Subject: Clamp ring for the wafer washing station

Hello,

Our wafer grinders have a washing station where each wafer is brushed and rinsed after grinding. We need a flange-mounted ring that comes down from above and holds the wafer by its rim on the station's table. It never goes under the grinding wheel. We expect to buy about 300 a year. This is a mid-priced machine part: it should be neither the cheapest possible nor a showpiece.

The wafers are 200 mm to SEMI M1, 0.725 mm thick with a notch 1.0 mm deep, and some arrive thinned. They lie ground side up on a flat table 200 mm across, which stands clear of everything round it. Our robot sets them down within 0.3 mm of centre, and the ring must still take them.

The ring mounts on three sprung lift rods, 120° apart, on a stainless frame. Each rod pulls down with 20 N and has about 0.2 mm of side play. Each takes two M3 countersunk PEEK screws (ISO 7046) from above, on circles of 234 and 249 mm, with heads flush.

Brush and rinse drag on the wafer with up to 10 N. We want at least 15 N of sideways hold, wet. On the ground face, please touch only the outer 2 mm and cover no more than the outer 10 mm. The brush allows 3 mm of height above the wafer. The lift is set up for a ring of 160 g at most.

Rinse water must flush silicon fines from under anything that overhangs the wafer. When the ring lifts, the wafer must stay on the table.

The ring lives in deionised water, silicon fines and mild detergent at 15 to 40 °C. It must not contaminate the wafer with metal, even after long wear.

Regards

# The design

**What the ring has to do**

Three rods at 20 N give 60 N on the wafer's rim. With a wet friction coefficient of 0.15, the low end of what I expect, and two rubbing faces, the wafer holds 2 × 0.15 × 60 = 18 N. That clears the 15 N asked for, so plain clamping is enough and the ring needs no gripping surface. The upper face adds its share only once the ring has taken up the rods' side play.

The tight limits are the others: 2 mm of contact, 10 mm of cover, 3 mm of height and 160 g.

**Ears or a full flange**

The outer screws sit at radius 124.5 mm, well outside the wafer. A plain round flange would be the simplest shape. Even if it stopped at the edge of the outer screw seats, with no wall beyond them, it would weigh about 260 g in alumina at 3 mm thick. So I use a narrow band, 222 mm outside and 185 mm inside, with three ears reaching out to the rods. The ears are 23.5 mm wide and end at radius 138 mm, with 7 mm radii at corners and roots.

**Material**

Stainless steel is tough, but this shape has just under 36 cm³, which makes about 287 g at 8 g/cm³. Anodised aluminium is light enough, but silicon fines wear through the coating and then bare metal touches the wafer. PEEK is clean and light, but about a hundred times less stiff than alumina, so between the ears it would not hold the rim down. I choose 99.7% alumina, unglazed. It resists the fines and the water, and at 3.85 g/cm³ the same volume is 138 g.

It is brittle, so stress and edges need care. If a rod's whole pull hangs on the outer screw, the ear bends at the band's edge with 20 × 13.5 = 270 N·mm. Over 23.5 × 3²/6 = 35 mm³ that is 7.7 MPa. Further in, at the pocket wall, the plate is 2.5 mm thick. If a strip only as wide as the ear carried everything there, it would see 20 × 24.25 / 24.5 = 20 MPa. The alumina breaks at about 400 MPa. For the band between the ears I estimate 13 MPa, still to be tested.

**Thickness**

The height limit alone would allow 3.5 mm: 0.5 mm of pocket and 3 mm above the wafer. That ring weighs about 164 g, over the limit. At 3 mm thick it stands 2.5 mm above the wafer and keeps the mass in hand.

**Catching a wafer that is off centre**

A shallow pocket in the underside locates the wafer. At the clamping face it is 200.5 mm across, which leaves 0.25 mm all round. With straight walls it would come down on top of a wafer set 0.3 mm off. So the wall flares at 45° from the axis, to 201.5 mm at the mouth, and slides the wafer in. The mouth gives 0.75 mm of room each side. The robot's 0.3 mm, the rods' 0.2 mm and 0.1 mm for a wafer at the top of its diameter tolerance, all in the worst direction, use 0.6 mm. A wall at 30° would give only 0.54 mm and miss that wafer by 0.06 mm.

The flatter wall pushes the wafer sideways less readily. By calculation it still slides the wafer in while friction at wall and table stays below about 0.4; at 30° the limit would be nearly 0.6.

The pocket is 0.5 mm deep. Since it is wider than the table, the table can enter it, and a thinned wafer is clamped just like a thick one. If friction ever fails, the wall stops the wafer sideways. At 45° the full 10 N of drag then pushes the ring up with 10 N, against the rods' 60 N.

**The lip over the wafer**

Only a narrow land touches the wafer's upper face, from diameter 197 mm outwards: 1.5 mm of a centred wafer, and still 0.5 mm at the bottom of the notch.

I could end the ring at the land and have no overhang to flush. But I want a ramp at the bore, so that water and bristles do not meet a 2.5 mm step. At the land, that ramp would leave a loaded edge only 0.77 mm thick, and a chip there would lie on the wafer. So the band carries on inwards as a lip, relieved by 0.2 mm so that it does not touch.

A wet 0.2 mm gap sucks. Water between the faces pulls with about 2 × 0.072 / 0.0002 = 720 Pa. Over the 3,600 mm² under the lip that is 2.6 N, while a full wafer weighs about 0.5 N. The lip therefore gets 120 vent holes of 1 mm, which let rinse water in during washing and air in on lifting. They are 5.1 mm apart on a 194 mm circle, with 4.1 mm of material between them.

The sizes then add up inwards from the land: 1 mm clear, 1 mm of hole, 1 mm clear, and 3 mm of bevel. That gives the 185 mm bore. The bevel lies at 30° to the upper face. At 45° the same width would drop 3 mm through a lip 2.3 mm thick and leave a feather edge. At 30° it drops 1.7 mm and leaves about 0.57 mm at the bore, including a 0.2 mm edge break underneath.

**Screw seats**

Each seat is a 4 mm hole with a 90° countersink to ISO 15065, 6.4 mm wide, so the heads lie just below the face. The two seats in an ear are 7.5 mm apart and leave 1.1 mm between their rims, which is narrow for a brittle plate. The circles are fixed, so I ask for light tightening, about 0.1 N·m, which also suits PEEK. The point stays open: the stress there under the wedging heads must be worked out before release and, if it is too high, the buyer asked for circles further apart. Countersunk heads centre themselves, so pitch errors from ear to ear go into the rods' side play. So does heat: 20 °C of warming against stainless steel gives about 0.05 mm across the 249 mm circle.

**Making 300 a year in alumina**

A pressing die does not pay at this number. The blank is pressed isostatically, machined while chalky, and fired. It shrinks by about 17%, and the result strays by 1%. That decides which features come before firing and which after:

- **Vent holes** are drilled before firing, when it is quick. At radius 97 mm, 1% is 0.97 mm, and the 1 mm gaps just keep them off both bevel and land, provided that the grinding is centred on the row of holes.
- **Screw holes** are diamond-drilled after firing. At the outer circle 1% is 1.2 mm, and there is only 0.5 mm round an M3 shank.
- **Faces, bore, bevel and pocket** carry stock and are ground with diamond wheels. The pocket's inside corner has a 0.2 mm radius.
- **The clamping land** is lapped last, by about 0.03 mm, as the only face that clamps the wafer.
- **The outline** gets a 0.5 mm edge break. A blank warped by 0.3 mm loses that much extra in places, which would remove a 0.2 mm break altogether.

The finished ring is washed ultrasonically, and every hole is checked to be open.

**Fitting it**

There is nothing to assemble in the ring, and I supply no bought parts. The fitter cleans the pads, lays the ring on the raised rods with its pocket down, and starts all six screws. He then lowers it onto a centred dummy wafer, tightens the screws in turn, and checks each rod's pull.

**Check against the brief**

- **Sideways hold, 15 N:** 18 N by calculation at a friction of 0.15. The friction is to be tested. The table alone holds 9 N of that, so under the full 10 N of drag the wafer and ring may first shift together by the rods' side play. Whether the station allows that is a question for the buyer, not yet answered.
- **Contact within 2 mm:** not yet shown. With a square-edged wafer hard against one wall it is 1.75 mm, but a rounded edge slips further under the flare: half-round at 0.725 mm thick, it gives about 1.96 mm. This must be worked out for the real edge profile, and the land narrowed if it exceeds 2 mm.
- **Cover within 10 mm:** met, 8.25 mm even with the wafer's edge out at the pocket's mouth.
- **Height within 3 mm:** met, 2.5 mm, with the screw heads below the face.
- **Mass within 160 g:** met, 138 g.
- **Wafer 0.3 mm off centre:** the mouth takes it by calculation. With every error in one direction, a wafer at the top of its diameter tolerance enters with 0.75 − 0.3 − 0.2 − 0.1 = 0.15 mm left. That the 45° wall then centres a wet wafer is to be tested before release.
- **Thinned wafers:** the pocket takes the table. To be tested on the thinnest.
- **Rods and screws:** the seats lie on both circles at 120°, but the stress between them is still to be worked out.
- **Flushing and release:** to be tested. The vent holes do not reach the film on the land itself, which is far thinner than 0.2 mm and so sucks harder for its area. Its pull has to be calculated against the table's hold first; if it wins, the land needs air grooves.
- **Media, temperature, no metal:** met by the choice of material; the ring touches the wafer with bare alumina only.
- **Price:** not costed.

Some weak spots remain. The ring bends slightly, so I expect the land to bear mainly near the ears, on about a third of the rim, and to lift by up to 0.02 mm between them. It clamps but does not seal. Fines can also settle round the screw shanks, outside the wafer, and come out only when the ring is removed. A scratched land can be lapped again, but a chipped or cracked ring has to be replaced.

design.py (build123d, millimetres) builds the pieces and their assembly, and ends with product, the parts list, where each made piece names the folder of its shop programs. Its other words: order: each copy with the way it comes from, and how far; stands: false if it is held, hung or bolted down; mounted: what a wall, door or bench holds; part_of: the larger machine; carries: the load of its use; yearly: how many are made in a year; spec: the ratings, loads, sizes and flows of such a product.

FILE: design.py
from math import radians, tan

from build123d import *


# A clamp ring for the grinder's washing station; it never goes under the wheel. The wafer lies, ground
# side up, on a full-face table as wide as the wafer, and the ring presses its rim down from above.
# Each ear is screwed to a sprung lift rod with side play. Table and rods are the machine's
WAFER_D = 200
ROD_NEWTONS = 20  # pull of each rod
DRAG_NEWTONS = 10  # brush and rinse, along the wafer

# Band
OUTER_D = 222
BORE_D = 185
THICK = 3
BEVEL_WIDE = 3
BEVEL_ANGLE = 30  # from the upper face
RIM_BREAK = 0.5  # round the outline, wide enough to outlast grinding a warped blank
EDGE_BREAK = 0.2  # under the bore and the screw holes

# Ears
EARS = 3
EAR_START = -90
EAR_WIDE = 23.5
EAR_REACH = 138
EAR_CORNER_R = 7
EAR_ROOT_R = 7

# Two seats in each ear (ISO 15065) for the rod's M3 countersunk PEEK screws (ISO 7046)
SCREW_CIRCLES = (234, 249)
SCREW_HOLE_D = 4
SINK_D = 6.4
SINK_ANGLE = 90

# Vent holes: rinse water flushes the gap under the lip, and air breaks its film when the ring lifts
VENT_HOLES = 120
VENT_CIRCLE = 194  # midway between bevel and land, clear of both if firing strays by 1%
VENT_D = 1

# Wafer pocket 200 in the underside; its flared wall centres the wafer and stops it sideways
POCKET_D = WAFER_D + 0.5  # at the clamping land
POCKET_DEEP = 0.5
FLARE_ANGLE = 45  # from the axis; the mouth must clear the largest wafer by over 0.5 each side
POCKET_CORNER_R = 0.2

# The clamping land bears on the wafer's edge band only; inside it the lip is relieved
LAND_D = 197
RELIEF_DEEP = 0.2
LIP_Z = POCKET_DEEP + RELIEF_DEEP


def pocket_profile(stock=0, lip_stock=0):
    """Radius and height from the pocket's mouth, up its wall and along the clamping land."""
    land = POCKET_DEEP - lip_stock
    mouth = POCKET_D / 2 + (land + stock) * tan(radians(FLARE_ANGLE))
    return [(mouth, -stock), (POCKET_D / 2, land), (LAND_D / 2, land)]


def lip_profile(stock=0, lip_stock=0):
    """Radius and height round the lip: relief, edge break, bore, bevel."""
    r, under, edge = BORE_D / 2 - stock, LIP_Z - lip_stock, EDGE_BREAK + lip_stock
    slope = tan(radians(BEVEL_ANGLE))
    foot = THICK + lip_stock - (BEVEL_WIDE + stock) * slope
    return [(LAND_D / 2 - RELIEF_DEEP, under), (r + edge, under), (r, under + edge),
            (r, foot), (r + (THICK + stock - foot) / slope, THICK + stock)]


def ring_body(stock=0, lip_stock=0):
    """The ring without its screw holes; stock lies on both faces and in the bore, lip_stock on pocket and bevel."""
    with BuildPart() as body:
        # Band and ears
        with BuildSketch(Plane.XY.offset(-stock)) as outline:
            Circle(OUTER_D / 2)
            with PolarLocations(EAR_REACH / 2, EARS, EAR_START):
                Rectangle(EAR_REACH, EAR_WIDE)
            fillet(outline.vertices().group_by(SortBy.DISTANCE)[0], EAR_ROOT_R)
            fillet(outline.vertices().group_by(SortBy.DISTANCE)[-1], EAR_CORNER_R)
        extrude(amount=THICK + 2 * stock)
        chamfer(body.edges().filter_by(Plane.XY), RIM_BREAK + stock)

        # Bevelled bore; under it the wafer pocket
        with BuildSketch(Plane.XZ) as bore:
            Polygon((0, -stock), *pocket_profile(stock, lip_stock), *lip_profile(stock, lip_stock),
                    (0, THICK + stock), align=None)
            fillet(bore.vertices().sort_by(Axis.X)[-2], POCKET_CORNER_R)
        revolve(axis=Axis.Z, mode=Mode.SUBTRACT)

        # Vent holes
        with Locations((0, 0, THICK + stock)), PolarLocations(VENT_CIRCLE / 2, VENT_HOLES, EAR_START):
            Hole(VENT_D / 2)
    return body.part


def make_flange_ring():
    with BuildPart() as ring:
        add(ring_body())

        # Screw holes
        for circle in SCREW_CIRCLES:
            with Locations((0, 0, THICK)), PolarLocations(circle / 2, EARS, EAR_START):
                CounterSinkHole(SCREW_HOLE_D / 2, SINK_D / 2, counter_sink_angle=SINK_ANGLE)
            chamfer(ring.edges(Select.LAST).group_by(Axis.Z)[0], EDGE_BREAK)
    return ring.part


if __name__ == "__main__":
    flange_ring = make_flange_ring()
    assembly = Compound(children=[
        Location((0, 0, 0)) * flange_ring,  # Flange ring-1
    ])

RING = "Flange ring-1"
product = {
    "name": "Ceramic wafer holding flange ring",
    "yearly": 300,
    "part_of": "wafer grinder",
    "pieces": {"Flange ring": {"folder": "flange_ring", "material": "ceramic Al2O3", "finish": "#eeede3 ceramic"}},
    "stands": False,
    "mounted": [RING],
    "order": [{"put": [RING]}],
    "carries": [{"on": [RING], "newtons": EARS * ROD_NEWTONS, "way": [0, 0, 1]},  # the clamped wafer, on the land
                {"on": [RING], "newtons": DRAG_NEWTONS, "way": [1, 0, 0]}],
    "spec": {
        "mates": [[RING, f"wafer pocket {WAFER_D}", [0, 0, POCKET_DEEP], [0, 0, -1]],
                  *[[RING, f"PCD {circle}"] for circle in SCREW_CIRCLES]],
        "wafer": WAFER_D,
        "wetted": [RING],
        "meets": ["deionised water", "silicon fines"],
        "range_c": [15, 40],
        "grams": 138,
        # Each vent hole is a passage of its own, from the upper face to the relief
        "flows": [{"of": "water", "bore": VENT_D,
                   "in": [0, -VENT_CIRCLE / 2, THICK - EDGE_BREAK],
                   "out": [0, -VENT_CIRCLE / 2, LIP_Z + EDGE_BREAK]}],
    },
}
